We are a start-up that will lend small talking robots to schools and therapists. We need a tabletop social humanoid robot that drives about on wheels, gestures with two arms and looks at people.

1. Volume is 40 a year. The first five must be with users in four months, and we expect to change its looks after hearing from them.
2. Parts and assembly should cost under €3,000 each, with no more than €6,000 spent on tooling.
3. With arms hanging it is at most 500 mm high, 260 wide and 250 deep, and weighs under 3.5 kg.
4. It drives at 0.3 m/s or more and turns on the spot. It stands on a 5° slope with both arms held out and loaded. A normal stop on a level table must not tip it, and a collision must not put it on its face.
5. The head turns 60° each way and nods 15° down and 25° up. The arms rise 120° forward and 80° sideways, and the elbows bend 80°. Each arm's tip carries 50 g.
6. It survives a hand leaning on its head with 100 N, and being snatched up by the head or an upper arm with 55 N.
7. It sees, hears, speaks, shows moods in its face, and feels a pat on the head or shoulders.
8. It carries the computer that our software runs on: 85 × 56 mm, M2.5 holes at 58 × 49, 40-pin header, 5 V at 2.5 A. We must reach its memory card.
9. It runs 1.5 hours on a charge and recharges from our 19 V, 2 A adapters (5.5 × 2.1 plug). Users change the battery without opening the rest.
10. One switch stops all movement while the computer stays on.
11. Use is indoors and dry, with children present. No wires show.
12. The maker is a small product workshop with assembly, paint and electronics benches. Its suppliers offer casting, moulding, machining, sheet metal, printing, forming, welding and circuit boards.

The designer's answer:

**What the table and the children ask**

Three cases size the robot: a 100 N lean on the head, a 55 N snatch, and tipping forward with loaded arms. I budget 2.6 kg. My sum of the pieces comes nearer to 3.0 kg, so I use 3.0 kg for stability and wheel loads.

At 40 a year the tooling limit decides the shells. There are 27 different printed pieces, and €6,000 would not buy moulds for them. All are PA12, printed from powder, and the outer shells are painted. A change of looks then costs a new file. Metal goes into the chassis and the joints. Only the tyre and the visor need forming tools.

**Three points on the table**

Balancing on two wheels would save a castor, but the robot would fall whenever the stop switch cut the motors. Four fixed wheels would scrub when it turns on the spot. I choose two driven wheels of 108 mm and a ball castor 110 mm behind the axle.

The trunk stands 30 mm behind the axle. I estimate the centre of mass at 31 mm behind it and 145 mm up, so the castor lifts at atan(31/145) = 12°. With both arms held out and 50 g on each, it moves to about 20 mm behind and 156 mm up, which leaves 7°.

The floor plate is 4 mm steel, about 0.39 kg. Aluminium would take some 0.26 kg from low down behind the axle and leave under 6° in that pose, too close to the 5° asked.

**Stopping without a bow**

The wheels turn at 415°/s, which gives 7.24 rad/s × 0.054 m = 0.39 m/s. In the loaded pose the robot bears a deceleration of 9.81 × 20/156 = 1.3 m/s². The wheel controller therefore takes 0.5 s between rest and full speed, or 0.78 m/s². That needs 3.1 kg × 0.78 × 0.054 = 0.13 N m from both wheels together; each is rated at 0.33 N m.

A collision can still tip it. A skid just inside each tyre meets the table after 7 to 8° of nosing over. The whole energy of motion is ½ × 3.1 × 0.39² = 0.24 J, about what I estimate it takes to roll over the skids. Only part of it turns into tipping, but this needs a test. A freshly charged pack, at 12.55 V, would make it 0.30 J, so the controller must also cap the speed at 0.39 m/s.

**Wheels that do not hang on the gearbox**

A hand leaning on the head puts up to 60 N on one wheel, when the head is tilted back and turned aside. That acts 27 mm outside the gearbox face. On the motor's 4 mm shaft it is 60 × 27 / 6.3 mm³ = 257 MPa before counting the flat, and the gearbox's own bearings would take the load. Instead a turned aluminium cup holds a pair of 6803 bearings, centred within 2 mm of the tread's middle, and the shaft only turns the hub. Cup and motor share a bracket of 3 mm steel.

The two gearmotors lie end to end with 14 mm between their tails, and the robot is 235 mm wide over the wheel covers.

**Shoulder and neck bearings that survive a snatch**

An arm screwed straight to a servo horn would put 55 N × 34 mm = 1.9 N m of tilting into the servo. Each shoulder, and the neck, instead has a turned spindle in two 6705 bearings inside an aluminium housing. The outer shoulder bearing sees 55 × 31.5 / 8.5 = 204 N with the arm hanging, and 55 × 66 / 8.5 = 427 N with it level sideways and gripped at the upper arm's middle. Its static rating is 840 N.

The servo drives the spindle through an Oldham coupling: an aluminium dog, an acetal disc and two dogs in the spindle. It passes torque and takes up 0.6 mm of offset, so a printed chest frame is accurate enough to carry servos and housings.

**What each joint must hold**

I take 0.08 kg for an upper arm and 0.04 kg for a forearm. With the arm straight out and 50 g at its tip:

- Shoulder pitch needs 9.81 × (0.05 × 0.173 + 0.08 × 0.051 + 0.04 × 0.12) = 0.17 N m. The large servo is rated at 0.45 and stalls at 1.4.
- Shoulder roll needs 0.15 N m and the elbow 0.06. The small servo is rated at 0.30 and stalls at 0.92.
- Neck tilt needs under 0.18 × 9.81 × 0.057 = 0.10 N m, even with the head's whole mass out at its skin. Pan carries no weight in its turning direction. Both use the large servo.

The small servo could hold the pitch joint too, but the large one leaves more for quick gestures and is already bought for the neck. Both small servos lie crosswise inside the upper arm, between its two halves. Cap and forearm fork over them, each held by the horn on one side and a pin in a plain bush on the other.

The forearm's blunt tip grips nothing, so a 3 mm hole crosses it 4 mm from the end, and things hang there by a loop of cord. With 50 g the 2.5 mm of plastic beyond the hole bears about 0.5 N / (2 × 2.5 × 8 mm²) = 0.01 MPa. When the arm hangs, its tip is only 22 mm above the tyre, which can catch the cord or the load, so a loaded arm must be held out, ahead or sideways, before the robot drives.

**A face that shows moods**

Two blue OLED displays shine into frosted acrylic ovals, which glow to the side as well. The smoked PETG visor is drawn over a dome and routed. The camera and two microphones sit in the brow. Touch sensors lie under caps on the crown and both shoulders, and a speaker fires through the back.

**Power, the stop switch and the leads**

The pack holds 11.1 V × 2.6 Ah = 28.9 Wh. At an estimated average of 14 W it lasts 2.1 hours. All ten drives stalled, with the computer running, draw 11.4 A, under the pack's 15 A protection.

The stop switch opens a relay that alone feeds the drives; the computer has its own branch. A charger on the power board takes the 19 V adapter.

Each arm's lead enters between the shoulder bearings and runs out along the pitch axis, where it only twists. A loop in the shoulder cap pays out 21 mm as the arm rolls. The head's leads go up the neck's axis.

**Building and opening it**

Motors, castor, standoffs and waist plate go on the floor plate first. The skirt halves close from the sides, then come the skids and wheels. The chest frame is filled with servos, computer and interface board and screwed to the waist plate. Arms and head follow while the trunk is open, then back and chest. The battery drawer slides in from the rear.

Two screws free the hatch for a battery change. Four free the back and the chest, and the memory card is reached through a window in the frame.

**Check against the brief**

The changes asked for above and below are not yet in the model that follows; they all hold up its release, and so does the test of the elbow's pinch.

- Volume, first units and changes of looks: served by printed shells. The four months are not shown; the suppliers' lead times must be added up.
- Cost: not costed; parts and assembly must be priced against €3,000, tools against €6,000. Printing, flat sheet parts, only two servo types and only two forming tools serve it.
- Making: the suppliers' processes shape the made pieces, and the workshop can paint and assemble them. Whether the suppliers also zinc-plate and anodise must be asked.
- Size: met, about 453 × 235 × 196 mm against 500 × 260 × 250.
- Mass: 2.6 to 3.0 kg by estimate; to be weighed.
- Speed: met by calculation at the pack's nominal 11.1 V, 0.39 against 0.3 m/s; to be tested with the pack nearly empty. It turns on the spot.
- 5° slope, loaded: met by calculation, 7°, while the motors hold the wheels. Braking downhill on such a slope in that pose can still drop it onto its skids, so loaded arms must point sideways there.
- Level stop: met by calculation, 0.78 against 1.3 m/s². Collision: to be tested.
- Joint ranges: met. Pan 75° each way, nod 20° down and 30° up, arms 135° forward and 90° sideways, elbow 90°; asked are 60, 15, 25, 120, 80 and 80°.
- Payload: to be tested. All three joints of an arm hold 50 g by calculation, and so does the hole across its tip.
- Lean and snatch: missed by calculation in the worst poses, else to be tested. A lean on the crown pad puts 1.0 N m on the tilt servo with the head level, but 3.5 N m with it tilted fully back. A snatch on an outstretched arm puts 2.8 N m on the pitch servo, or 1.9 N m on the roll servo. All but the first exceed the stall torques of 1.4 and 0.92 N m, so the joint is driven backwards and its gears are at risk. Tilt, pitch and roll each need a slipping clutch set below the stall torque. Tilt and roll also need end stops that bear these loads; pitch has two 2.5 mm dowels, to be worked out for 2.8 N m. Still open are room, cost and how a joint finds its angle again after a slip.
- Sight, hearing, speech, moods and touch: provided; to be tested with users.
- Computer and card access: met, with M2.5 posts at 58 × 49 mm, 5 V at 5 A for a load of 3.1 A, and a window of 18 × 63 mm behind the card.
- Running time: 2.1 hours by estimate, without the wheel brakes' current; to be tested. Adapter: met, charging takes 12.55 V × 1.5 A = 19 W of its 38 W. Battery access: met, through the hatch alone.
- Stop switch: missed as worded. It cuts all ten drives and leaves the computer on, but then the arms sink and the wheels coast, and on a slope the robot can roll away. Each wheel needs a brake that closes without power; its torque, enough for the slope but too little to tip the robot, has to be worked out, as do its room by the motor and the current that holds it open. Question to the buyer: may the arms sink?
- Indoor use: met; nothing is sealed. Hidden wires: met with the head level, but missed when it looks up, as the neck's slot then shows the leads under the chin. A soft cover must close the slot; still open is how it folds over the nod's 50° without loading the tilt servo or catching the leads.

Some other weaknesses remain. A stalled elbow could pinch with 0.92 N m / 0.021 m = 44 N, so I set the torque limit in its servo to 0.2 N m. That leaves 0.2 / 0.021 = 9.5 N, and over three times the 0.06 N m that the elbow needs. The pinch must be measured before children use it, and also whether the elbow still moves quickly enough. An upper arm rolling in can pinch against the trunk with 0.92 N m / 0.04 m = 23 N, 40 mm below its axis, so the roll servo needs a torque limit too. The main switch cuts the computer without a shutdown; the power board must keep it fed until it has shut down. No sensor looks for the table's edge, so an adult must stay near. Sensors all round must look outward and see the edge before a wheel or the castor is 0.39² / (2 × 0.78) = 0.10 m from it: so far the robot runs on from full speed, and a late signal adds to that. The skirt reaches only 48 mm ahead of the axle, so looking straight down is too late.

design.py (build123d, millimetres) builds the pieces and their assembly, and ends with product, the parts list, where each made piece names the folder of its shop programs. Its other words: bodies: what moves as one, the first standing still; joins: how the copies of a body hold; joints: a tree, each at 0 in the pose drawn; rolls: how it runs on the floor; cables: drawn only; order: each copy with the way it comes from, and how far; show: about six seconds of the product at work; along: threaded on before the wire is fixed; yearly: how many are made in a year; spec: the ratings, loads, sizes and flows of such a product; drives: what moves each axis; tools: tool points with their payload. Part 1 of 4:

FILE: design.py
"""A tabletop social robot: two wheels, two three-axis arms and a pan-tilt head, in printed shells round bus servos.

z is up, the robot faces -y and its left is +x. The origin lies on the table under the middle of the axle.
"""

import math
from bisect import bisect
from functools import cache
from itertools import accumulate

from build123d import *


# Skeleton
AXLE_Z = 54  # also the tyre's radius
BODY_Y = 30  # the trunk stands behind the axle, between the wheels and the castor
WAIST_Z = 163
PITCH_Z = 294  # shoulder pitch axis
ARM_X, ROLL_DROP = 84.5, 16  # shoulder roll axis: out from the middle, and under the pitch axis
UPPER_ARM, FOREARM = 69, 88
HEAD_Z, HEAD_R = 394, 57  # the tilt axis runs through the ball's centre
SIDES = {"left": 1, "right": -1}
POSE = {"neck pan": 2, "neck tilt": 0, "left shoulder pitch": 0, "left shoulder roll": 0, "left elbow": 29, "right shoulder pitch": 8, "right shoulder roll": 2, "right elbow": 31}
RANGE = {"neck pan": (-75, 75), "neck tilt": (-20, 30), "shoulder pitch": (-45, 135), "shoulder roll": (0, 90), "elbow": (0, 90)}  # from upright, arms hanging
OVERRUN = 5  # pan and pitch meet a stop so far past their range, before a lead comes taut

# Shells
WALL, ARM_WALL, HEAD_WALL = 2.5, 2, 3
FIT, GAP = 0.25, 1  # play at laps and in pockets; room between shells that move
LAP, LIP = 2, 1.5  # a lap's overlap, and its tongue's thickness
LEAD_IN, SEAM = 0.4, 0.1  # SEAM: how far a shell stays off the plane where it meets its mate
# z, half width, front, back, fullness of the tail
SKIRT = [(10, 50, -30, 133, 3), (25, 54, -41, 140, 2.9), (40, 57, -46, 142, 2.8), (55, 59, -48, 140, 2.5), (72, 60, -47, 129, 2.1), (95, 60, -43, 107, 2), (118, 58.5, -35, 87, 2.2),
    (138, 55.5, -24, 74, 2.6), (152, 51, -13, 69, 2.9), (WAIST_Z, 47, BODY_Y - 36, BODY_Y + 36, 3), (200, 36, 8, 56, 3)]
SKIRT_FULL, BELLY_Z, BELLY_ROUND = 3, 16, 20
POD_R, POD_X, POD_WALL, POD_BLEND = 36, 77.5, 2.2, 16
TORSO_TOP, TORSO_ROUND, TORSO_X = 324, 24, 61.5
# z, half width, front, back, fullness
TORSO = [(WAIST_Z, 47, -36, 36, 3), (180, 49.5, -38, 37, 3.1), (200, 53, -40, 39, 3.3), (225, 57.5, -43, 41, 3.4), (250, 60.5, -45, 43, 3.5), (275, 62.5, -45, 44, 3.5),
    (294, 62.5, -44, 43, 3.5), (TORSO_TOP, 61, -42, 41, 3.3)]
# x from the roll axis, bottom, top, half depth, fullness
CAP = [(-22, -6, 38, 22, 2.1), (-15, -14, 37.5, 22.5, 2.3), (-8, -19, 35.5, 22.5, 2.6), (0, -21, 32, 22, 2.8), (7, -19, 27.5, 20.5, 2.9), (12, -13, 23.5, 18.5, 3),
    (16, -2, 19, 15, 2.6)]
# z from the roll axis, half width, half depth, fullness
UPPER = [(-88, 20, 19, 2.2), (-64, 20.2, 19, 2.2), (-50, 19.5, 18.8, 2.3), (-36, 18.7, 17.8, 2.5), (-24, 18.5, 15.7, 3), (-12, 18.2, 13.4, 3.7), (-3, 17.7, 13.4, 4),
    (17.5, 17.5, 13.4, 4)]
FORE_TIP = [(-FOREARM, 1.5, 1.6, 2), (-87.2, 3.8, 4, 2), (-85.2, 5.9, 6.2, 2)]
# z from the elbow, half width, half depth, fullness
FORE = [(-82, 7.8, 8.2, 2.1), (-73, 11.4, 12, 2.1), (-62, 15, 16, 2.2), (-45, 20, 21, 2.3), (-28, 22.5, 23.5, 2.4), (-12, 23, 23.5, 2.5), (0, 22.5, 22, 2.6), (13, 20, 19, 2.6)]
SKIRT_VENTS, BACK_VENTS, VENT = [(46, 144), (49, 137), (52, 130)], [(14, 171), (13, 183)], (10, 2.5)  # y and z of each slot; a slot's size

# Holes
M2_CLEAR, M25_CLEAR, M3_CLEAR, M4_CLEAR = 2.4, 2.9, 3.4, 4.5
M2_HEAD, M25_HEAD, M3_HEAD = 4.6, 5.2, 6.4  # counterbores
PILOT = 1.7  # for thread-forming screws of 2.2
M3_INSERT, M3_BOSS, CLINCH_HOLE = 4, 8, 4.2

# Bus servos: width, head and tail from the axis, case depth, horn height, horn diameter, its M2 circle, the sockets' y and z
LARGE = dict(wide=28.5, head=11.25, tail=35.25, deep=34, rise=2, horn=20.5, circle=16, socket=((-29, -14), (-33, -29)))
SMALL = dict(wide=20, head=9.5, tail=24.5, deep=23, rise=3, horn=16, circle=12, socket=((-16.5, -7.5), (-16.5, -12.5)))
LARGE_SIDE_HOLES = [(y, z) for y in (-4, -28) for z in (-13, -25)]  # M2.5 in metal inserts, in both flanks
LARGE_BACK_HOLES = [(x, y) for x in (-11, 11) for y in (8, -32)]  # M2.5 in metal inserts
SMALL_FACE_HOLES = [(-8, -22.5), (8, -22.5)]  # M2
HORN_SEAT, HORN_PILOT = 2, 6  # plastic under a horn screw; the recess in a horn's middle
PAN_Z, PITCH_X = 296, 50.5  # the horns' faces
TILT_X = LARGE["deep"] / 2 + LARGE["rise"]
FORK_GAP = SMALL["deep"] / 2 + SMALL["rise"]  # from an arm's middle to the inside of an ear
ARM_FLAT = FORK_GAP - GAP
IDLER_D, IDLER_L, IDLER_SINK, IDLER_HEAD, IDLER_EDGE = 5.96, 7, 1, (4.2, 3), 0.3  # runs in a flanged bush 6 x 8 x 4
IDLER_WASHER = (12, 6.4, 1.6)  # nylon washer M6: keeps that bush from creeping out of its bore

# Ball bearings, in pairs: bore, outside, width, the inner ring's outside
JOINT_BEARING, WHEEL_BEARING = (25, 32, 4, 27.1), (17, 26, 5, 19.9)  # 6705 at the neck and the shoulders, 6803 in the wheels

# A cartridge on the frame carries each shoulder and the neck: a turned spindle in two bearings in a turned housing. Sizes along its axis, from a pitch horn's face
JOURNAL, JOURNAL_SHOULDER, SPINDLE_D = JOINT_BEARING[0] + 0.01, 27, 24.8  # the journals are k5 to m5; a bearing slides over the rest
JOINT_SEAT, END_PLAY, JOINT_EDGE = JOINT_BEARING[1] + 0.02, 0.1, 0.3  # the seat is H7
SPINDLE_START, BEARING_GAP = 0.5, 4.5
GAP_START = SPINDLE_START + JOINT_BEARING[2]
GAP_END = GAP_START + BEARING_GAP
JOURNAL_END = GAP_END + JOINT_BEARING[2]
HOUSING_D, HOUSING_START, HOUSING_END, HOUSING_MOUTH, HOUSING_ROOM = 37, -1.5, JOURNAL_END + END_PLAY + 1, 30, 38.5  # the shells and the caps stay off it
FLANGE, FLANGE_EAR, FLANGE_HOLES, FLANGE_POST, FENCE = 3, 4, [(-23, 0), (23, 0)], 6, 1.5  # the frame is FLANGE_POST thick under it, and a fence round each ear locates it
SNAP_RING, SNAP_GROOVE = (29.2, 33.2, 1.2), 1.3  # flat wire snap ring SB32: bore, outside as fitted, thickness; the groove's width
LEAD_ANGLE, LEAD_WINDOW, WINDOW_CORNER = 45, 11, 1.5  # the window between the bearings, ahead of straight down: it passes a bus plug of 9.5 x 3.8 x 6.5
GROMMET, GROMMET_SQUEEZE, GROMMET_HOLE, GROMMET_SLIT = 3, 0.2, 2.4, 0.6  # fills that window once the plug is through
STOP_ANGLES, STOP_REACH, DOWEL = (LEAD_ANGLE - 29, LEAD_ANGLE + 29), 13.8, (2.5, 5)  # a dowel on each side of the window stops the shoulder, and keeps its web off the lead
DOWEL_HOLE = DOWEL[0] - 0.02  # reamed under size: a press fit for an ISO 2338 m6 dowel
NECK_RISE = 18  # the neck's cartridge stands so much further from its horn, and the head's leads come in under it

# Each of these three servos turns its spindle through an Oldham coupling, which passes torque only
DRIVE_FLOAT, DRIVE_FIT, DRIVE_CORNER = 0.6, 0.03, 1  # how far the axes may be out of line; play of the dogs in the disc
HORN_DOG, SPINDLE_DOG = (6.4, 5.1), (4, 4.5)  # width, and where they begin from the axis
DRIVE_POCKET, POCKET_CORNER, DOG_BASE, DISC, DISC_D = (22.4, 3), 1.5, 1, 2, 21
DOG_SCREWS, DOG_HOLE, DOG_HEAD = [(s * LARGE["circle"] / 2, 0) for s in (-1, 1)], 2.1, 4.2  # two M2 in close holes

# Chassis
FLOOR, FLOOR_Z, PLATE = 4, 26.7, 2.5  # the steel floor plate lies on the castor's lock nut; the waist plate's thickness
DECK_Z = FLOOR_Z + FLOOR
FLOOR_OUTLINE = [(68, -17), (68, 17), (48, 17), (48, 84), (41, 108), (27, 128)]
FLOOR_WINDOW = (84, 23, 1.5)  # width, length and y: steel under the axle adds nothing to the righting moment
CASTOR_Y = 110
# A skid close inside each tyre meets the table when the robot has nosed over by 7 degrees: x, its side view, its nose's radius, the top of its foot
SKID_X, SKID_OUTLINE, SKID_NOSE, SKID_TOP = (72, 78), [(10.5, 9), (10.5, 21), (-15, 21), (-43, 9.5), (-43, 5), (-10, 6)], 2.5, 17.2
SKID_SCREWS, SKID_POST, SKID_SEAT = [(64.5, -6), (64.5, 6)], 7, 14.2
STANDOFF_D, STANDOFF_L, STANDOFF_EDGE, STANDOFF_THREAD, STANDOFF_DRILL = 8, 100, 0.5, 10, 13
STANDOFFS = [(x, y) for y in (20, 54) for x in (-36, 36)]
WAIST_PLATE_Z = DECK_Z + STANDOFF_L
FOOT_Z, FOOT = WAIST_PLATE_Z + PLATE, 4
WAIST_OUTLINE = [(29, 3), (42.5, 14), (42.5, 57), (36, 61)]
FOOT_SCREWS = [(x, BODY_Y + y) for x in (-21, 21) for y in (-20, 24)]
SKIRT_FOOT, DRAWER_FOOT, SKIRT_LUG = (14, 34), (24, 90), (35, BODY_Y + 2)
MOTOR_X, MOTOR_D, MOTOR_SHAFT, MOTOR_SHAFT_L, MOTOR_FLAT, MOTOR_SCREWS = 71, 25, 4, 12, 1.5, 17  # 25 mm gearmotor: 4 mm D shaft, 7 mm pilot, two M3 at 17
MOTOR_HOLES = [(-MOTOR_SCREWS / 2, 0), (MOTOR_SCREWS / 2, 0)]
BRACKET, BRACKET_W, BRACKET_FOOT, BRACKET_SCREWS = 3, 36, 49, [(58, -10), (58, 10)]

# The drawer in the tail and its hatch
BATTERY, BATTERY_END, BATTERY_Z, BATTERY_PLAY = (57, 68, 19), 128, 39.4, 0.5  # the pack at its largest
PAD, PAD_SQUEEZE = (40, 15, 10), 3.3
CRADLE_WALL, CRADLE_END, CRADLE_FRONT = 2, 121, BATTERY_END - BATTERY[1] - PAD[2] + PAD_SQUEEZE
RUNNER_RAMP, SLEEVE_FLARE = (9, 3), (3, 1.5)  # lead-ins, length and rise: for the drawer onto the floor plate, and for the pack into its sleeve
HATCH_HALF, HATCH_Z, HATCH_RISE, HATCH_GAP = 38, 29, 19, 0.4  # its upper edge lies where z - y is HATCH_RISE
HATCH_SCREWS = [(-20, 64), (20, 64)]
PANEL_AT, PANEL_SLOPE, PANEL_SIZE, SWITCH_X = (0, 100, 86), 45, (62, 19, 2), 19
PCB, BOARD_CORNER = 1.6, 3
POWER_BOARD, POWER_AT, POWER_HOLES = (80, 56), (0, 30, 75), [(x, y) for x in (-27, 27) for y in (-20.5, 20.5)]
HATCH_ROW = {"main": -20.5, "battery": -8.5, "thermistor": 2, "charge": 10.5, "stop": 20}  # along the board's rear edge, where fingers reach them through the hatch
POWER_PLUGS = {**{name: (-35.5, x) for name, x in HATCH_ROW.items()}, "left motor": (36, 9), "right motor": (36, -9), "waist": (8.3, 0)}

# Wheel, along its axle from the robot's middle
CARRIER_X, CARRIER_END, CARRIER_FLOOR = MOTOR_X + BRACKET, 101, 2
CARRIER_D, CARRIER_ROOM, CARRIER_SEAT, CARRIER_SPIGOT, CARRIER_PILOT, KEY_HOLE = 31, 23.5, WHEEL_BEARING[1] + 0.02, (9, 2.5), 7.03, 4  # the seat is H7
WHEEL_BEARING_X = CARRIER_END - 2 * WHEEL_BEARING[2]  # the pair lies under the middle of the tread
HUB_X, HUB_FLANGE_X, HUB_FACE_X, HUB_SPIGOT_X = 76.5, 102, 108, 110.5
HUB_D, HUB_FLANGE, HUB_SPIGOT, HUB_CIRCLE, HUB_EDGE, SET_SCREW_X = 14, 30, 10, 23, 0.5, 80.6
HUB_STEPS = [(10, 78.2), (HUB_D, WHEEL_BEARING_X - 1), (WHEEL_BEARING[0] + 0.01, CARRIER_END), (19, HUB_FLANGE_X)]  # diameter and end: nose, boss, journal m5, shoulder
HUB_BORE, HUB_DRILL = (4.03, 9), (3.8, 10.5)  # diameter and depth
RIM_X, RIM_END, RIM_R, RIM_LIP, WEB_X, WEB = 79, 114, 46.5, 48.5, 97, 3
RIM_BOSS_X = HUB_FACE_X + WEB
TYRE_END, TYRE_ROUND, TYRE_CROWN, GLUE_GAP = 116.5, 3.5, 1.2, 0.05
COVER_END, COVER_SEAT, SPOKES, SPOKE = 117.5, 114.3, 8, 2

# Chest frame, from the trunk's axis
BULKHEAD_Y, BULKHEAD = LARGE["wide"] / 2, 3
SIDE_X, NECK_Z = PITCH_X + HOUSING_START, PAN_Z + NECK_RISE + HOUSING_START  # the faces that take the cartridges
BULKHEAD_OUTLINE = [(30, FOOT_Z), (30, 170), (42.5, 177), (42.5, 200), (SIDE_X, 258), (SIDE_X, NECK_Z), (39, 315.5), (29, 315.5), (29, NECK_Z)]
SIDE_OUTLINE = [(-14.5, -16), (-23.4, -16), (-29, -5), (-29, 6), (-18, 18.5), (18, 18.5), (29, 6), (29, -8), (17, -36), (14.5, -36)]  # y, and height over the pitch axis
NECK_DECK, NECK_DECK_HOLE, TOP_BEAM = (58, (-9, 19)), 28, (30.5, (PAN_Z + 1, 304.5))  # width and y; the beam over the pan servo: back, and z
FOOT_SIZE, FOOT_SINK, GUSSET, USB_WELL = (52, 55), 1, 2.5, ((10.5, 27.5), (-8.5, 9.5))  # the foot is open under the computer's outer USB sockets
WING, WING_OUTLINE = 2, [(14, 222), (30, 236), (30, 250), (45, 250), (47, 258), (47, 300), (14, 300)]  # the bulkhead is so much thicker behind each pitch servo
SHELL_SCREWS = [(-38, 182), (38, 182), (-34.5, 310.5), (34.5, 310.5)]
POST_FLOOR = 3
PAN_BAR = 6.5  # the two bars under the pan servo
LEAD_SLOT, CARD_WINDOW = (36, 225), (190, 253)  # x and z of the slots for the leads to the back; the window behind the computer, bottom and top
COMPUTER_Z, COMPUTER_POST, COMPUTER_HOLES = 212, 4, [(x, y) for x in (-24.5, 24.5) for y in (-29, 29)]  # Raspberry Pi: M2.5 at 58 x 49
USB_STACKS, USB_PORTS, USB_MOUTH = (1, 19), (3.9, 12.3), -54.5  # x of the two pairs of sockets, their heights over the board, and y
USB_SHELL, USB_GRIP, USB_OUT = (12, 4.5, 9), (16, 8, 8), 2  # USB-A: the shell and how far it goes in; an angled plug's grip, and the shell that stays out
HAT, HAT_RISE, COMPUTER_HEADER = (56, 65), 12, (24.5, 0)
HAT_PLUGS = {"waist": (-2, -28), "left arm": (12, 27), "neck": (0, 27), "right arm": (-12, 27), "head": (0, 18), "left touch": (14, 18), "right touch": (-14, 18), "speaker": (-23, -5)}
SPEAKER_D, SPEAKER_RIM, SPEAKER_Y, SPEAKER_Z, SPEAKER_SCREWS = 40, 1.5, 32.5, 222, [(-26, 0), (26, 0)]
GASKET, GASKET_BORE, GASKET_SQUEEZE = 3, 34, 1
HARNESS_WAY, HARNESS_Y, LINER = (30, 14), -11, 1.5  # passes a ten-way plug; the frame's collar that lines the waist plate's window
WAIST_TIE, HEAD_TIE, ARM_TIE = (-11, HARNESS_Y + 9, FOOT_Z + FOOT + 4), (0, -18.5, PAN_Z - 31.5), (37.5, -20.2, PITCH_Z - 16)  # posts for the cable ties

# Neck and shoulders
COLLAR_Z, NECK_R, NECK_POST, NECK_CHEEK = 331, 19.5, (25, 19), 8
SPINDLE_BORE, SPINDLE_END, SPINDLE_WEB, SPINDLE_WINDOW = 20, 38, 60, 12  # the neck's spindle, from the pan horn: half the angle of the web behind the leads, and the window's height
NECK_SPIGOT, NECK_BORE, NECK_PIN_Z = (SPINDLE_BORE - 0.2, 14), 15, 34  # glued in the spindle and pinned
PAN_LUG, PAN_LIP = (18.7, 3), (28, 2.4)  # the pan lug's reach and height; bore and height of the half ring in the chest that stops it
COLLAR = [(21.5, COLLAR_Z), (22, 328), (23.2, 325), (26, 321.8)]
SHOULDER_R, CAP_EAR, ELBOW_EAR = 22, 12.5, 11
TANG, TANG_START, TANG_END, TANG_FIT, TANG_BORE = 14, 14.3, 26, 0.1, 12  # across its flats, and along the pitch axis from the horn; the arm's lead runs in its bore
TANG_FORK, TANG_ROOM = (7, 20.5), 20.7  # width and root of the fork in its roof; it keeps this radius off the roll axis, 3.2 off the upper arm
WEB_ANGLE, WEB_D, WEB_STEP = 51, 31, 0.5  # what is left of the connector between its bearings, to each side of straight up
TANG_SCREWS = [(68.5, 8), (81, 13)]  # x, and height over the pitch axis: one through the tang, one through the cap's crown
LEAD_CHAMBER, LEAD_BEND = (8, [(-20, 10), (-20, 22), (-13, 22), (-13, 26), (0, 26), (6, 22), (6, 10)]), 6.5  # in the cap: width and outline; the least radius of an arm's lead
ARM_SCREWS, FOREARM_SCREWS = [(-6.5, -34.5), (6.5, -34.5)], (-32, -58)
TIP_HOLE = (3, 4)  # across a forearm's tip, to hang things from: diameter, and distance from the end
TOUCH_PAD, TOUCH_SENSOR, TOUCH_SOCKET, TOUCH_HOLE = (21, 18, 3.5), (15, 11, 1.5), (5, 3, 3), 8
SHOULDER_PAD, CROWN_PAD = (37, 322, 7), (10, 55)  # x, z and slope; angle behind the top and radius

# Head, from the ball's centre
SEAM_Y, SLIT, SLIT_HALF = -4, 2.5, 38
VISOR_LINE = [(0, 29.5), (13, 30), (23, 32.5), (30, 36), (36, 37), (42, 33.5), (47.5, 25), (51.5, 13), (50.5, 4), (46, -3.5), (38, -9.5), (28, -14), (22, -17)]
VISOR_CHIN = [(19.5, -21), (18, -44.5), (0, -47.2)]
VISOR_R, VISOR = 55.6, 1.5  # inner radius, thickness as formed
BROW_ANGLE, BROW_DEPTH = 47, 1.5
EYE, EYE_ANGLE, EYE_Z = (11, 22), 24, -2
DISPLAY_R, DISPLAY, DISPLAY_PCB, DISPLAY_PITCH = 47.5, 27, 1.2, 23.5
DISPLAY_GLASS, DISPLAY_HOLES = (19.26, 26.7, 1.45), [(x * DISPLAY_PITCH / 2, y * DISPLAY_PITCH / 2) for x in (-1, 1) for y in (-1, 1)]  # the standard 0.96 inch panel, upright
GLASS_ROOM, CLAMP, CLAMP_PAD = 1.8, 2, (4, 1)
LENS_R, LENS = 50.2, 6
MASK_SCREWS, MASK_Y, MASK_BRIDGE = (8, -12), -46, 2
CAMERA_AT, SENSOR_RISE, CAMERA_LENS, CAMERA_L = (12.5, -33.6, 40.9), 25, 14, 18
CAMERA_SCREWS = [(-10.5, -12.5), (10.5, -12.5)]  # camera board: M2 at 21 x 12.5
MICROPHONES, MICROPHONE = [((0, -35.3, 40), 6), ((-12.5, -33.4, 39.6), 5)], (7.2, 4)  # seat and port; boot
HEAD_SCREWS, FORK_Y = [(x, z) for x in (-40, 40) for z in (-18, 18)], (-9, -5)
NECK_SLOT, FORK_CHEEK = 32, 4.5

ADD, CUT, KEEP = Mode.ADD, Mode.SUBTRACT, Mode.INTERSECT
UP, DOWN, FRONT, BACK, LEFT, RIGHT = (0, 0, 1), (0, 0, -1), (0, -1, 0), (0, 1, 0), (1, 0, 0), (-1, 0, 0)
HERE = Location()


# ---------------------------------------------------------------- features


def facing(at, out, up=None):
    """A place at a point with its z along out, and its y toward up."""
    up = Vector(up or (BACK if abs(Vector(out).Z) > 0.99 else UP))
    return Plane(at, x_dir=up.cross(Vector(out)), z_dir=out).location


def several(places):
    return places if isinstance(places, list) else [places]


def rod(places, d, z0, z1, mode=ADD):
    """A boss or a hole along z of each place."""
    add([Solid.make_cylinder(d / 2, z1 - z0, Plane.XY.offset(z0)).moved(p) for p in several(places)], mode=mode)


def block(x, y, z, mode=ADD, places=HERE):
    """A box between the limits x, y and z; a single number is a width about the middle."""
    (x0, x1), (y0, y1), (z0, z1) = [sorted(v) if isinstance(v, tuple) else (-v / 2, v / 2) for v in (x, y, z)]
    add([Solid.make_box(x1 - x0, y1 - y0, z1 - z0, Plane((x0, y0, z0))).moved(p) for p in several(places)], mode=mode)


def turned(places, outline, mode=ADD):
    """The outline of (r, z) revolved about z of each place."""
    shape = Solid.revolve(Face(Wire.make_polygon([(r, 0, z) for r, z in outline])), 360, Axis.Z)
    add([shape.moved(p) for p in several(places)], mode=mode)


def peg(places, d, length, root=0.5):
    """A spigot with a lead-in, standing on z = 0."""
    turned(places, [(0, -root), (d / 2, -root), (d / 2, length - LEAD_IN), (d / 2 - LEAD_IN, length), (0, length)])


def seat(places, d, depth):
    """A bore with a lead-in, sunk from z = 0."""
    turned(places, [(0, -depth), (d / 2, -depth), (d / 2, -LEAD_IN), (d / 2 + LEAD_IN, 0), (0, 0)], CUT)


def screw_hole(places, d, head, under, over=60):
    """A clearance hole under the head's face at z = 0, and a counterbore over it."""
    turned(places, [(0, -under), (d / 2, -under), (d / 2, 0), (head / 2, 0), (head / 2, over), (0, over)], CUT)


def slab(plane, outline, z0, z1, mode=ADD):
    """A polygon on the plane, extruded from z0 to z1."""
    face = Face(Wire.make_polygon([plane.from_local_coords((u, v, z0)) for u, v in outline]))
    add(Solid.extrude(face, plane.z_dir * (z1 - z0)), mode=mode)


def oval(places, size, z0, z1, mode=ADD):
    shape = Solid.extrude(Face(Wire.make_ellipse(size[0] / 2, size[1] / 2, Plane.XY.offset(z0))), (0, 0, z1 - z0))
    add([shape.moved(p) for p in several(places)], mode=mode)


def ball(r, mode=ADD, behind=BACK):
    add(Solid.make_sphere(r, Plane((0, 0, 0), x_dir=behind, z_dir=LEFT), -90, 90), mode=mode)


def both_sides(half):
    """A symmetric outline from its +x half."""
    return [*half, *[(-u, v) for u, v in half[::-1] if u]]


def spots(points, z=0):
    return [Pos(x, y, z) for x, y in points]


def round_circle(d, z=0, count=4):
    return [Rot(0, 0, 45 + 360 / count * k) * Pos(d / 2, 0, z) for k in range(count)]


def sector(half, reach=40):
    """An outline that opens from the origin toward +y, by that many degrees to either side."""
    return [(0, 0), *[(reach * math.sin(a), reach * math.cos(a)) for a in (math.radians(half * k / 2) for k in range(2, -3, -1))]]


def horn_face(place, servo, pilot=True):
    """What sits on a servo's horn: a pilot and four M2 holes."""
    if pilot:
        peg(place * Rot(180, 0, 0), HORN_PILOT - 0.3, 1.2)
    screw_hole([place * p for p in round_circle(servo["circle"], HORN_SEAT)], M2_CLEAR, M2_HEAD, HORN_SEAT + 1, 25)


# ---------------------------------------------------------------- lofted bodies


def section(x, y0, y1, z0, z1, n, mid, slope, side):
    """The outline across X at x: y0 to y1 wide at height mid, z0 to z1 high. n: 2 an ellipse, 3 full, 6 nearly square; (above, below) if they differ. Both halves lean in from mid by slope, the draft."""
    y, half, edges = (y0 + y1) / 2, (y1 - y0) / 2, []
    for high, power in zip((z1 - mid, z0 - mid), n if isinstance(n, tuple) else (n, n)):
        if abs(high) < 1e-6:
            edges.append(Edge.make_line((x, y1, mid), (x, y0, mid)))
            continue
        lean = min(slope * abs(high), 0.6 * half)
        turns = [k * math.pi / 400 for k in range(401)]
        rise = [abs(math.sin(t)) ** (2 / power) if 0 < k < 400 else 0 for k, t in enumerate(turns)]
        fine = [Vector(x, y + (half - lean * r) * math.copysign(abs(math.cos(t)) ** (2 / power), math.cos(t)), mid + high * r) for t, r in zip(turns, rise)]
        run = [0, *accumulate((b - a).length for a, b in zip(fine, fine[1:]))]
        spots = [(bisect(run, s := run[-1] * k / 12) - 1, s) for k in range(1, 12)]
        points = [fine[0], *(fine[i] + (fine[i + 1] - fine[i]) * ((s - run[i]) / (run[i + 1] - run[i])) for i, s in spots), fine[-1]]
        ways = [Vector(0, -lean, way * high).normalized() * (run[-1] / 12) for way in (1, -1)]
        edges.append(Edge.make_spline(points, ways, parameters=list(range(13)), scale=False))
    return Wire([edges[side < 0], Edge.make_line((x, y0, mid), (x, y1, mid))] if side else edges)


def rounded(s, depth, how):
    """Rows that close the end s over depth: a "dome", a barrel about "y" or "z" (which narrows at its tip, for draft), or "flat" with an edge of that radius."""
    x, y0, y1, z0, z1, n, mid = s
    y, out = (y0 + y1) / 2, []
    for f in (0.12, 0.2, 0.3, 0.4, 0.5, 0.6, 0.7, 0.8, 0.87, 0.93, 0.97, 0.99, 1):
        fy, fz = {"dome": (f, f), "y": (1, f), "z": (f, 1 - (1 - f) ** 4 * 1.3), "flat": (1, 1)}[how]
        edge = abs(depth) * (1 - f) * (how == "flat")
        out.append((x + depth * (1 - math.sqrt(1 - f * f)), y + (y0 - y) * fy + edge, y + (y1 - y) * fy - edge, mid + (z0 - mid) * fz + edge, mid + (z1 - mid) * fz - edge, n, mid))
    return out


def even(rows):
    """Rows at even steps, on curves that pass through the given ones and never overshoot them: a loft through uneven sections bulges."""
    flat = [(*r[:5], *(r[5] if isinstance(r[5], tuple) else (r[5], r[5])), r[6]) for r in rows]
    steps = [math.hypot(b[0] - a[0], max(abs(v - u) for u, v in zip(a[1:5], b[1:5]))) for a, b in zip(flat, flat[1:])]
    rates = [[(v - u) / h for u, v in zip(a, b)] for a, b, h in zip(flat, flat[1:], steps)]
    slopes = [rates[0], *([2 * p * q / (p + q) if p * q > 0 else 0 for p, q in zip(a, b)] for a, b in zip(rates, rates[1:])), rates[-1]]
    out, count = [], min(max(round(sum(steps) / 15), 20), 40)
    for i in range(count):
        s, k = i * sum(steps) / (count - 1), 0
        while k < len(steps) - 1 and s > steps[k]:
            s, k = s - steps[k], k + 1
        t, h = s / steps[k], steps[k]
        r = [(1 + 2 * t) * (1 - t) ** 2 * a + t * (1 - t) ** 2 * h * p + t * t * (3 - 2 * t) * b + t * t * (t - 1) * h * q for a, b, p,
            q in zip(flat[k], flat[k + 1], slopes[k], slopes[k + 1])]
        out.append((*r[:5], (r[5], r[6]), r[7]))
    return out


def laid(rows, wall, start, end, past):
    rows = [(*r[:5], r[5] if len(r) > 5 else 2.5, r[6] if len(r) > 6 else (r[3] + r[4]) / 2) for r in rows]
    if wall:
        slope = lambda k, i: (rows[min(k + 1, len(rows) - 1)][i] - rows[max(k - 1, 0)][i]) / (rows[min(k + 1, len(rows) - 1)][0] - rows[max(k - 1, 0)][0])
        rows = [(r[0], *(r[i] + wall * math.hypot(1, slope(k, i)) * (1 if i % 2 else -1) for i in range(1, 5)), *r[5:]) for k, r in enumerate(rows)]
    for way, how in ((1, start), (-1, end)):
        first, rest = (rows[0], rows[1:]) if way > 0 else (rows[-1], rows[-2::-1])
        first = (first[0] + way * (wall if how else -past * bool(wall)), *first[1:])
        rows = ((rounded(first, way * max(how[0] - wall, 1), how[1]) if how else [first]) + rest)[::way]
    return even(rows)


def body(rows, wall=0.0, start=None, end=None, side=0, past=1.0, draft=1.5, at=Plane.XY):
    """A smooth solid along X through rows (x, y0, y1, z0, z1, n, mid); n and mid may be left off; mid = z0 (a flat bottom) is for solid bodies with square or dome ends only.
    start, end: (depth, "dome", "y", "z" or "flat") closes that end inside the first or last x, round or with an edge radius, and the next row lies further in than depth; None cuts it square and leaves it open.
    With wall: the room inside, which runs past an open end. side: 1 or -1 gives only what lies above or below mid; a room then reaches 1 past it, so that a half shell is the one less the other. at: where X, Y and Z lie."""
    rows = [(*r[:6], r[6] - side * bool(wall)) for r in laid(rows, wall, start, end, past)]
    near = [(rows[max(k - 1, 0)], rows[min(k + 1, len(rows) - 1)]) for k in range(len(rows))]
    steep = [min(math.hypot(1, max(abs(b[1] - a[1]), abs(b[2] - a[2])) / (b[0] - a[0])), 4) for a, b in near]
    return Solid.make_loft([at * section(*r, math.tan(math.radians(draft)) * s, side) for r, s in zip(rows, steep)])


ALONG_Z = Plane((0, 0, 0), x_dir=UP, z_dir=BACK)  # halves to the front and the back
ALONG_Z_SIDEWAYS = Plane((0, 0, 0), x_dir=UP, z_dir=LEFT)  # halves to the left and the right
ALONG_X = Plane((0, 0, 0), x_dir=LEFT, z_dir=FRONT)
TORSO_ROWS = [(z, -w, w, front, back, n, 0) for z, w, front, back, n in TORSO]


def torso_body(side, wall=0.0):
    return body(TORSO_ROWS, wall, end=(TORSO_ROUND, "flat"), side=side, draft=0, at=ALONG_Z)


def torso_seam(wall):
    """The trunk's outline in the plane of its seam, that far under the skin."""
    flank = [Vector(r[2], 0, r[0]) for r in laid(TORSO_ROWS, wall, None, (TORSO_ROUND, "flat"), 1)]
    other = [Vector(-p.X, 0, p.Z) for p in flank]
    return Face(Wire([Edge.make_spline(flank), Edge.make_line(flank[-1], other[-1]), Edge.make_spline(other[::-1]), Edge.make_line(other[0], flank[0])]))


def waist(inset, z0, z1):
    """The waist's outline, inset, as an upright prism."""
    _, half, front, back, n = TORSO[0]
    return Solid.extrude(Face(ALONG_Z * section(z0, inset - half, half - inset, BODY_Y + front + inset, BODY_Y + back - inset, n, BODY_Y, 0, 0)), (0, 0, z1 - z0))


def cap_body(side):
    return body([(x, low, high, -d, d, n, 0) for x, low, high, d, n in CAP], side=-side, draft=0, at=ALONG_X)


def upper_arm_body(side, wall=0.0):
    return body([(z, -w, w, -d, d, n, 0) for z, w, d, n in UPPER], wall, start=(UPPER[0][2], "dome"), end=(UPPER[-1][1], "z"), side=side, draft=0, at=ALONG_Z)


def forearm_body(side, wall=0.0):
    rows = [(z, -d, d, -w, w, n, 0) for z, w, d, n in (FORE if wall else FORE_TIP + FORE)]
    return body(rows, wall, start=(5, "dome") if wall else None, side=side, draft=0, at=ALONG_Z_SIDEWAYS)


def eased(rows, z):
    """The sizes of a table of rows at height z, on smooth curves."""
    k = min(max(bisect([r[0] for r in rows], z) - 1, 0), len(rows) - 2)
    before, a, b, after = rows[max(k - 1, 0)], rows[k], rows[k + 1], rows[min(k + 2, len(rows) - 1)]
    h = b[0] - a[0]
    t = min(max((z - a[0]) / h, 0), 1)
    return [(1 + 2 * t) * (1 - t) ** 2 * a[i] + t * (1 - t) ** 2 * h * (b[i] - before[i]) / (b[0] - before[0]) + t * t * (3 - 2 * t) * b[i] + t * t * (t - 1) * h * (after[i] - a[i]) / (after[0] - a[0]) for i in range(1, len(a))]


def blended(a, b, reach):
    """The smaller of two distances, with the crease between them filled."""
    return min(a, b) - max(reach - abs(a - b), 0) ** 3 / (4 * reach**2)


def off_skirt(x, y, z):
    """How far a point lies outside the skirt, which is rounded at the belly and flows into the pods."""
    half, front, back, tail = eased(SKIRT, z)
    deep, full = (back - BODY_Y, tail) if y > BODY_Y else (BODY_Y - front, SKIRT_FULL)
    inside = (1 - (abs(x / half) ** full + abs((y - BODY_Y) / deep) ** full) ** (1 / full)) * half
    inside = blended(blended(inside, z - BELLY_Z, BELLY_ROUND), SKIRT[-1][0] - z, BELLY_ROUND)
    return blended(-inside, math.hypot(y, z - AXLE_Z) - POD_R, POD_BLEND)


@cache
def skirt_net(round_count=56, out_count=30, step=2.4):
    """Rings of points on the left half of the skirt, from the seam out to the pod's end, where they lie a step apart."""

    def skin(turn, lean):
        way, inner, outer = (math.sin(lean), math.cos(lean) * math.cos(turn), math.cos(lean) * math.sin(turn)), 0, 220
        for _ in range(24):
            r = (inner + outer) / 2
            inner, outer = (r, outer) if off_skirt(r * way[0], r * way[1], AXLE_Z + r * way[2]) < 0 else (inner, r)
        return inner * way[0], inner * way[1], AXLE_Z + inner * way[2]

    def spaced(curve, start, end, count, first=None, fine=150):
        points = [curve(start + (end - start) * k / fine) for k in range(fine + 1)]
        run = [0, *accumulate(map(math.dist, points, points[1:]))]
        first = first or run[-1] / count
        marks = [(bisect(run, s := first * k + (run[-1] - first * count) * (k / count) ** 2) - 1, s) for k in range(count)]
        return [start + (end - start) * (i + (s - run[i]) / (run[i + 1] - run[i])) / fine for i, s in marks] + [end]

    turns = spaced(lambda t: skin(t, 0.55), -math.pi / 4, 7 * math.pi / 4, round_count)[:-1]
    return list(zip(*[[skin(t, lean) for lean in spaced(lambda a: skin(t, a), math.atan2(POD_X, POD_R), 0, out_count, step)[::-1]] for t in turns]))


def skirt_ring(k, wall):
    rings, points = skirt_net(), []
    flat_x = {0: 0, len(rings) - 1: POD_X}.get(k)
    for x, y, z in rings[k]:
        out = Vector([off_skirt(x + a, y + b, z + c) - off_skirt(x - a, y - b, z - c) for a, b, c in ((0.1, 0, 0), (0, 0.1, 0), (0, 0, 0.1))])
        point = Vector(x, y, z) - out.normalized() * wall
        points.append(point if flat_x is None else Vector(flat_x, point.Y, point.Z))
    return Wire([Edge.make_spline(points, periodic=True, parameters=list(range(len(points) + 1)))])


@cache
def skirt_body(wall=0.0):
    return Solid.make_loft([skirt_ring(k, wall) for k in range(len(skirt_net()))])


def skirt_seam(wall, x0, x1):
    return Solid.extrude(Face(skirt_ring(0, wall)).moved(Pos(x0, 0, 0)), (x1 - x0, 0, 0))


# ---------------------------------------------------------------- places

TRUNK = Pos(0, BODY_Y, 0)
NECK = TRUNK * Rot(0, 0, POSE["neck pan"])
HEAD = NECK * Pos(0, 0, HEAD_Z) * Rot(-POSE["neck tilt"], 0, 0)
AXLES = {s: facing((0, 0, AXLE_Z), (s, 0, 0)) for s in (1, -1)}
TURNED = {1: HERE, -1: Rot(0, 0, 180)}
CAPS = {s: TRUNK * Pos(0, 0, PITCH_Z) * Rot(-POSE[f"{n} shoulder pitch"], 0, 0) * Pos(s * ARM_X, 0, -ROLL_DROP) for n, s in SIDES.items()}
ARMS = {s: CAPS[s] * Rot(0, -s * POSE[f"{n} shoulder roll"], 0) for n, s in SIDES.items()}
ELBOWS = {s: ARMS[s] * Pos(0, 0, -UPPER_ARM) for s in (1, -1)}
FOREARMS = {s: ELBOWS[s] * Rot(-POSE[f"{n} elbow"], 0, 0) * TURNED[s] for n, s in SIDES.items()}

# Horn faces, each in the frame of the piece that carries it
PAN_HORN = facing((0, 0, PAN_Z), UP, FRONT)
TILT_HORN = facing((TILT_X, 0, 0), LEFT)
PITCH_HORNS = {s: facing((s * PITCH_X, 0, PITCH_Z), (s, 0, 0)) for s in (1, -1)}
CONNECTOR_HORN = facing((PITCH_X - ARM_X, 0, ROLL_DROP), LEFT)
ROLL_HORN = facing((0, FORK_GAP, 0), BACK)
ELBOW_HORN = facing((-FORK_GAP, 0, 0), RIGHT, DOWN)
TILT_SERVO = Pos(0, 0, HEAD_Z) * TILT_HORN
HOUSINGS = [*PITCH_HORNS.values(), PAN_HORN * Pos(0, 0, NECK_RISE)]
HOUSING_POSTS = [h * p for h in HOUSINGS for p in spots(FLANGE_HOLES, HOUSING_START)]
NECK_PIN = facing((SPINDLE_D / 2, 0, NECK_PIN_Z), LEFT)


def between_bearings(angle, r):
    """A place that faces out of a joint housing, that many degrees from straight down toward its +x."""
    return Rot(0, 0, angle) * facing((0, -r, (GAP_START + GAP_END) / 2), FRONT)


def servo_back(horn, servo, out=0):
    """The point of a servo's back on the horn's axis, facing away from it."""
    return horn * Rot(0, 180, 0) * Pos(0, 0, servo["rise"] + servo["deep"] + out)


def flank_screws(horn, flank):
    """The heads of the four screws in a large servo's flank."""
    return [horn * facing((flank * (LARGE["wide"] / 2 + BULKHEAD), y, z), (flank, 0, 0)) for y, z in LARGE_SIDE_HOLES]


PITCH_SCREWS = [p for s in (1, -1) for p in flank_screws(PITCH_HORNS[s], s)]
TILT_SCREWS = flank_screws(TILT_SERVO, 1)
PAN_SCREWS = [servo_back(PAN_HORN, LARGE, BULKHEAD) * p for p in spots(LARGE_BACK_HOLES)]
ROLL_SCREWS = [ROLL_HORN * p for p in spots(SMALL_FACE_HOLES, HORN_SEAT - SMALL["rise"])]
CAP_SCREWS = [facing((x - ARM_X, TANG / 2 + HORN_SEAT, ROLL_DROP + z), BACK) for x, z in TANG_SCREWS]
CAP_INSERTS = [facing((x - ARM_X, y, ROLL_DROP + z), BACK) for (x, z), y in zip(TANG_SCREWS, (-TANG / 2, 0))]
ARM_JOINS = [facing((x, 0, z), BACK) for x, z in ARM_SCREWS]
FOREARM_JOINS = [facing((0, 0, z), RIGHT) for z in FOREARM_SCREWS]
SHELL_POSTS = [facing((x, BULKHEAD_Y, z), BACK) for x, z in SHELL_SCREWS]
HEAD_POSTS = [facing((x, FORK_Y[0], z), BACK) for x, z in HEAD_SCREWS]
COMPUTER = facing((0, BULKHEAD_Y - COMPUTER_POST, COMPUTER_Z), FRONT)
INTERFACE = COMPUTER * Pos(0, 0, PCB + HAT_RISE)
USB_SOCKET = COMPUTER * facing((USB_STACKS[-1], USB_MOUTH, PCB + USB_PORTS[-1]), BACK)
# Place, diameter and the hand of its tie: for the waist harness, the head's two leads and the lead of each arm
TIE_POSTS = [(Pos(WAIST_TIE), 4, 1), (Pos(HEAD_TIE), 5.5, 1), *[(facing((s * ARM_TIE[0], *ARM_TIE[1:]), (-s, 0, 0)), 6.5, s) for s in (1, -1)]]
SPEAKER = facing((0, SPEAKER_Y, SPEAKER_Z), FRONT)
SHOULDER_PADS = [TURNED[s] * Pos(SHOULDER_PAD[0], 0, SHOULDER_PAD[1]) * Rot(0, SHOULDER_PAD[2], 0) for s in (1, -1)]
CROWN = Rot(-CROWN_PAD[0], 0, 0) * Pos(0, 0, CROWN_PAD[1])
EYES = [Rot(0, 0, s * EYE_ANGLE) * facing((0, 0, EYE_Z), FRONT) for s in (1, -1)]
MASK_POSTS = [facing((0, MASK_Y, z), BACK) for z in MASK_SCREWS]
LOOK = (0, -math.cos(math.radians(SENSOR_RISE)), math.sin(math.radians(SENSOR_RISE)))
CAMERA = facing(CAMERA_AT, LOOK)
CAMERA_POSTS = [CAMERA * p * Rot(180, 0, 0) for p in spots(CAMERA_SCREWS, -CAMERA_L)]
EARS = [facing(at, LOOK) for at, _ in MICROPHONES]
PANEL = Pos(PANEL_AT) * Rot(PANEL_SLOPE - 90, 0, 0)
SWITCHES = [PANEL * TURNED[s] * Pos(SWITCH_X, 0) for s in (-1, 1)]
HATCH_POSTS = [facing((x, CRADLE_END, z), BACK) for x, z in HATCH_SCREWS]
DRAWER_POSTS = [facing((x, y, DECK_Z), DOWN) for x, y in both_sides([DRAWER_FOOT])]
POWER = Pos(POWER_AT) * Rot(0, 0, -90)
POWER_POSTS = [POWER * p for p in spots(POWER_HOLES)]
CLEAR_WAY = 200


# ---------------------------------------------------------------- base


FLOOR_HOLES = [(both_sides([*BRACKET_SCREWS, DRAWER_FOOT]), M3_CLEAR), (both_sides([SKIRT_FOOT, *SKID_SCREWS]), 3)]  # drilled; the skirt's and the skids' are tapped M3


def floor_flat():
    """The floor plate as the laser leaves it."""
    with BuildSketch() as flat:
        Polygon(*both_sides(FLOOR_OUTLINE), align=None)
        fillet(flat.vertices(), 4)
        with Locations(*STANDOFFS):
            Circle(M4_CLEAR / 2, mode=CUT)
        with Locations((0, CASTOR_Y)):
            Circle(6.5 / 2, mode=CUT)  # M6 stem
        with Locations((0, FLOOR_WINDOW[2])):
            RectangleRounded(*FLOOR_WINDOW[:2], 6, mode=CUT)
    return flat.sketch


def bend(plane, centre, radius, thickness, width):
    """A quarter turn of sheet under and to the right of centre."""
    with BuildPart() as corner:
        with BuildSketch(plane):
            with Locations(centre):
                Circle(radius + thickness)
                Circle(radius, mode=CUT)
                Rectangle(20, 20, align=(Align.MIN, Align.MAX), mode=KEEP)
        extrude(amount=width / 2, both=True)
    return corner.part


BRACKET_CORNER = (MOTOR_X - BRACKET, DECK_Z + 2 * BRACKET)


def make_floor_plate():
    """The chassis: it carries motors, castor, drawer and standoffs, and keeps the weight low and behind the axle."""
    with BuildPart() as plate:
        extrude(Pos(0, 0, FLOOR_Z) * floor_flat(), FLOOR, dir=UP)
        for places, d in FLOOR_HOLES:
            rod(spots(places), d, FLOOR_Z, DECK_Z, CUT)
    return plate.part


def bracket_foot(end):
    with BuildSketch() as flat:
        with Locations((BRACKET_FOOT, 0)):
            Rectangle(end - BRACKET_FOOT, BRACKET_W, align=(Align.MIN, Align.CENTER))
        fillet(flat.vertices().group_by(Axis.X)[0], 3)
        with Locations(*BRACKET_SCREWS):
            Circle(CLINCH_HOLE / 2, mode=CUT)
    return flat.sketch


def bracket_cheek(foot):
    """The cheek that takes the motor, x up from the table, down to x = foot."""
    with BuildSketch() as flat:
        with Locations((AXLE_Z, 0)):
            Circle(BRACKET_W / 2)
            Rectangle(AXLE_Z - foot, BRACKET_W, align=(Align.MAX, Align.CENTER))
            Circle(CARRIER_SPIGOT[0] / 2 + 0.1, mode=CUT)
            with GridLocations(0, MOTOR_SCREWS, 1, 2):
                Circle(M3_CLEAR / 2, mode=CUT)
    return flat.sketch


def make_motor_bracket():
    """An angle between each gearmotor and its wheel carrier."""
    with BuildPart() as bracket:
        extrude(Pos(0, 0, DECK_Z) * bracket_foot(BRACKET_CORNER[0]), BRACKET, dir=UP)
        add(bend(Plane.XZ, BRACKET_CORNER, BRACKET, BRACKET, BRACKET_W))
        extrude(Plane((MOTOR_X, 0, 0), x_dir=UP, z_dir=LEFT) * bracket_cheek(BRACKET_CORNER[1]), BRACKET, dir=LEFT)
    return bracket.part


def make_waist_plate():
    """Joins the skirt, the standoffs and the chest frame."""
    with BuildPart() as plate:
        with BuildSketch() as flat:
            Polygon(*both_sides(WAIST_OUTLINE), align=None)
            fillet(flat.vertices(), 5)
            with Locations((0, BODY_Y + HARNESS_Y)):
                RectangleRounded(*(size + 2 * (LINER + 0.3) for size in HARNESS_WAY), 4.8, mode=CUT)
            with Locations(*STANDOFFS):
                Circle(M4_CLEAR / 2, mode=CUT)
            with Locations(*FOOT_SCREWS, *both_sides([SKIRT_LUG])):
                Circle(CLINCH_HOLE / 2, mode=CUT)
        extrude(amount=PLATE)
    return plate.part


def make_standoff():
    """Tapped M4 at both ends."""
    with BuildPart() as post:
        rod(HERE, STANDOFF_D, 0, STANDOFF_L)
        chamfer(post.edges().filter_by(GeomType.CIRCLE), STANDOFF_EDGE)
        # M4
        turned([HERE, Pos(0, 0, STANDOFF_L) * Rot(180, 0, 0)], [(0, 0), (2, 0), (2, STANDOFF_THREAD), (1.65, STANDOFF_THREAD), (1.65, STANDOFF_DRILL), (0, STANDOFF_DRILL + 1)], CUT)
    return post.part


def make_battery_cradle():
    """A drawer on two runners, over the castor's stem: the pack slides into its sleeve, and the power board stands on it."""
    wide, top = BATTERY[0] + BATTERY_PLAY, BATTERY_Z + BATTERY[2] + BATTERY_PLAY
    outer, front, roof = wide + 2 * CRADLE_WALL, CRADLE_FRONT - WALL, top + CRADLE_WALL
    under, (near, far) = AXLE_Z + MOTOR_D / 2 + 1.5, (POWER_AT[1] + s * POWER_HOLES[-1][0] for s in (-1, 1))
    (ramp, rise), (flare, wider), mouth = RUNNER_RAMP, SLEEVE_FLARE, facing((0, CRADLE_END, (BATTERY_Z + top) / 2), BACK)
    stop = STANDOFFS[-1][1] - STANDOFFS[-1][0] + (STANDOFF_D / 2 + FIT) * math.sqrt(2)  # y - x on the slanted face of a wing
    with BuildPart() as cradle:
        block(outer, (front, CRADLE_END), (DECK_Z, roof))
        block(wide, (front, CRADLE_END), (DECK_Z, BATTERY_Z - CRADLE_WALL), CUT)
        slab(Plane.YZ, [(front, DECK_Z), (front + ramp, DECK_Z), (front, DECK_Z + rise)], -outer, outer, CUT)  # the runners' noses
        block(outer + 1, top - BATTERY_Z + 2 * CRADLE_WALL + 1, (-flare, 0), ADD, mouth)
        turned(DRAWER_POSTS, [(0, DECK_Z - BATTERY_Z), (M3_BOSS / 2 + 1, DECK_Z - BATTERY_Z), (M3_BOSS / 2 + 1, -1), (M3_BOSS / 2, 0), (0, 0)])
        rod(HATCH_POSTS, M3_BOSS, -11, 0)
        for s in (1, -1):
            x, tip = s * POWER_HOLES[-1][1], HATCH_HALF - 2
            wing = [(wide / 2, stop + wide / 2), (tip, stop + tip), (tip, stop + tip + 3), (wide / 2, stop + tip + 3)]
            slab(Plane.XY, [(s * u, v) for u, v in wing], DECK_Z + rise, BATTERY_Z)  # steers it through the skirt, and stops it between the rear standoffs
            slab(Plane.YZ, [(near, under), (MOTOR_D / 2 + 2, under), (front, top - 4), (far, top), (far, POWER_AT[2] - 3), (near, POWER_AT[2] - 3)], x - 3, x + 3)  # arm over the motors
        rod(POWER_POSTS, M3_BOSS, under - POWER_AT[2], 0)
        block(wide, (CRADLE_FRONT, CRADLE_END), (BATTERY_Z, top), CUT)
        with BuildSketch(Plane(mouth).offset(-flare)):
            Rectangle(wide, top - BATTERY_Z)
        with BuildSketch(Plane(mouth)):
            Rectangle(wide + 2 * wider, top - BATTERY_Z + 2 * wider)
        loft(mode=CUT)
        block(26, (far + 10, CRADLE_END - 20), (0, roof), CUT)  # air round the cells
        rod(POWER_POSTS, M3_INSERT, -5.5, 0, CUT)
        rod(DRAWER_POSTS, M3_INSERT, -5.5, 0, CUT)
        rod(HATCH_POSTS, M3_INSERT, -7.5, 0, CUT)
    return cradle.part


def make_battery_pad():
    """Foam that presses the pack against the hatch."""
    with BuildPart() as pad:
        with BuildSketch():
            RectangleRounded(PAD[0], PAD[1], 4)
        extrude(amount=PAD[2])
    return pad.part

def circuit_board(size, holes, d):
    with BuildPart() as board:
        with BuildSketch():
            RectangleRounded(*size, BOARD_CORNER)
            with Locations(*holes):
                Circle(d / 2, mode=CUT)
        extrude(amount=PCB)
    return board.part


def make_power_board():
    """Fuses, motor relay, charger and the wheels' bridges."""
    return circuit_board(POWER_BOARD, POWER_HOLES, 3.2)


def make_interface_board():
    """Supply of the computer, servo bus and amplifier."""
    return circuit_board(HAT, COMPUTER_HOLES, 2.7)  # Raspberry Pi HAT, 65 x 56


def hatch_outline(gap, mode):
    """What the hatch takes of the tail, with that gap round it."""
    rise = HATCH_RISE + gap * math.sqrt(2)
    slab(Plane.YZ, [(60, HATCH_Z - gap), (150, HATCH_Z - gap), (150, 150 + rise), (60, 60 + rise)], -HATCH_HALF - gap, HATCH_HALF + gap, mode)


def make_battery_hatch():
    """Shuts the pack in, and carries the switches and the charge socket in a sunk panel."""
    wide, high, thick = PANEL_SIZE
    heads = [p * Pos(0, 0, POST_FLOOR) for p in HATCH_POSTS]
    with BuildPart() as room:
        add(skirt_body(WALL))
        block(wide + 2 * thick, high + 2 * thick, (-thick, 30), CUT, PANEL)
        rod(HATCH_POSTS, M3_HEAD + 3, 0, 30, CUT)
        block((12, 15), (BATTERY_END, 150), (BATTERY_Z + 2, BATTERY_Z + BATTERY[2] - 2), CUT)  # bears on the pack
    with BuildPart() as half:
        add(skirt_body())
        hatch_outline(0, KEEP)
        add(room.part, mode=CUT)
    with BuildPart() as hatch:
        add(half.part)
        mirror(about=Plane.YZ)
        block(wide, high, (0, 30), CUT, PANEL)
        block(ROCKER_SWITCH_CUT_L + 0.2, ROCKER_SWITCH_CUT_W + 0.1, (-thick, 0), CUT, SWITCHES)  # rocker switch 21 x 15
        rod(PANEL, 8.4, -thick, 0, CUT)  # M8 barrel socket
        screw_hole(heads, M3_CLEAR, M3_HEAD, POST_FLOOR)
    return hatch.part


def skid_post(grow, z0, mode):
    (x, front), (_, rear) = SKID_SCREWS
    with BuildSketch(mode=Mode.PRIVATE) as outline:
        with Locations((x, 0)):
            SlotCenterToCenter(rear - front, SKID_POST + 2 * grow, rotation=90)
    add(Solid.extrude(outline.face().moved(Pos(0, 0, z0)), (0, 0, FLOOR_Z - z0)), mode=mode)


@cache
def make_left_skid():
    """Reaches through the pod to the floor plate, and lies in the tyre's shadow; it keeps the robot from falling on its face."""
    inner, (half, heel) = SKID_SCREWS[0][0] - SKID_POST / 2 - 1, SKID_OUTLINE[0]
    with BuildPart() as skid:
        with BuildSketch(Plane.YZ.offset(SKID_X[0])) as blade:
            Polygon(*SKID_OUTLINE, align=None)
            fillet(blade.vertices().group_by(Axis.X)[0], SKID_NOSE)
        extrude(amount=SKID_X[1] - SKID_X[0], dir=LEFT)
        rod(AXLES[1], 2 * (AXLE_Z - SKID_TOP), 0, RIM_X, CUT)
        slab(Plane.XZ, [(inner, SKID_TOP), (inner, SKID_SEAT - 1), (SKID_X[0], heel), (SKID_X[0], SKID_TOP)], -half, half)
        skid_post(0, SKID_TOP, ADD)
        screw_hole([p * Rot(180, 0, 0) for p in spots(SKID_SCREWS, SKID_SEAT)], M3_CLEAR, M3_HEAD, FLOOR_Z - SKID_SEAT, 10)
    return skid.part


def make_right_skid():
    return mirrored(make_left_skid())


@cache
def skirt_half():
    """The left half of the skirt, without its tongue."""
    lip_in, feet = WALL + FIT + LIP, [SKIRT_FOOT, DRAWER_FOOT]
    with BuildPart() as ledge:
        block((-5, 70), CLEAR_WAY, (WAIST_Z - 4, WAIST_Z + 60))
        add(waist(lip_in, WAIST_Z - 5, WAIST_Z + 61), mode=CUT)
    with BuildPart() as rib:  # along the seam
        block((-5, 4), 300, (0, PITCH_Z))
        add(skirt_seam(WALL + FIT + LIP, -6, 5), mode=CUT)
    with BuildPart() as room:
        add(skirt_body(WALL))
        add(rib.part, mode=CUT)
        block((POD_X - POD_WALL, 90), CLEAR_WAY, (0, 120), CUT)
        add(ledge.part, mode=CUT)
        rod(spots(feet), M3_BOSS + 2, 0, FLOOR_Z, CUT)
        rod(Pos(*SKIRT_LUG, FOOT_Z), M3_BOSS + 1, 0, FOOT, CUT)
        block((0, 30), M3_BOSS + 1, (0, FOOT), CUT, Pos(*SKIRT_LUG, FOOT_Z))
    with BuildPart() as half:
        add(skirt_body())
        block((-5, 90), 300, (WAIST_Z, WAIST_Z + 60), CUT)
        add(room.part, mode=CUT)
        add(waist(WALL + FIT + 0.1, WAIST_Z - 1, WAIST_Z + 3).cut(waist(lip_in - 0.1, WAIST_Z - 2, WAIST_Z + 4)))  # tongue inside the trunk
        block((-60, SEAM), 300, (0, PITCH_Z), CUT)
        rod(AXLES[1], CARRIER_D + 3, POD_X - 5, POD_X + 1, CUT)
        screw_hole([p * Rot(180, 0, 0) for p in spots(feet, FLOOR_Z - FOOT)], M3_CLEAR, M3_HEAD, FOOT, 20)
        rod(Pos(*SKIRT_LUG, FOOT_Z), M3_CLEAR, 0, FOOT, CUT)
        hatch_outline(HATCH_GAP, CUT)
        skid_post(2 * FIT, 0, CUT)
        rod(Pos(0, CASTOR_Y), BALL_CASTOR_STEM_CUP + 3, 0, FLOOR_Z, CUT)
        with BuildSketch(Plane.YZ.offset(30)):
            with Locations(*SKIRT_VENTS):
                SlotOverall(*VENT)
        extrude(amount=40, mode=CUT)
    return half.part


def make_left_skirt():
    """With the tongue of the middle seam."""
    with BuildPart() as tongue:
        add(skirt_seam(WALL + FIT, -LAP, 1))
        add(skirt_seam(WALL + FIT + LIP - 0.1, -LAP - 1, 2), mode=CUT)
        block(20, 300, (WAIST_Z - 5, WAIST_Z + 60), CUT)
        hatch_outline(HATCH_GAP + 0.5, CUT)
        block(20, 30, (0, FLOOR_Z), CUT, Pos(0, CASTOR_Y))
    with BuildPart() as skirt:
        add(skirt_half())
        add(tongue.part)
    return skirt.part


def make_right_skirt():
    """With the rebate of the middle seam."""
    with BuildPart() as skirt:
        add(mirror(skirt_half(), Plane.YZ, mode=Mode.PRIVATE))
        with BuildPart(mode=CUT):  # rebate for the tongue
            add(skirt_seam(WALL, -LAP - FIT, 1))
            block(20, 300, (WAIST_Z - 4.5, WAIST_Z + 60), CUT)
    return skirt.part


# ---------------------------------------------------------------- wheels, along z

SET_SCREW_ANGLES = (0, 90)
SET_SCREWS = [Rot(0, 0, a) * facing((0, r, SET_SCREW_X), BACK) for a, r in zip(SET_SCREW_ANGLES, (MOTOR_FLAT, MOTOR_SHAFT / 2))]
KEY_HOLES = [Rot(0, 0, a) * facing((0, CARRIER_D / 2, SET_SCREW_X), BACK) for a in SET_SCREW_ANGLES]
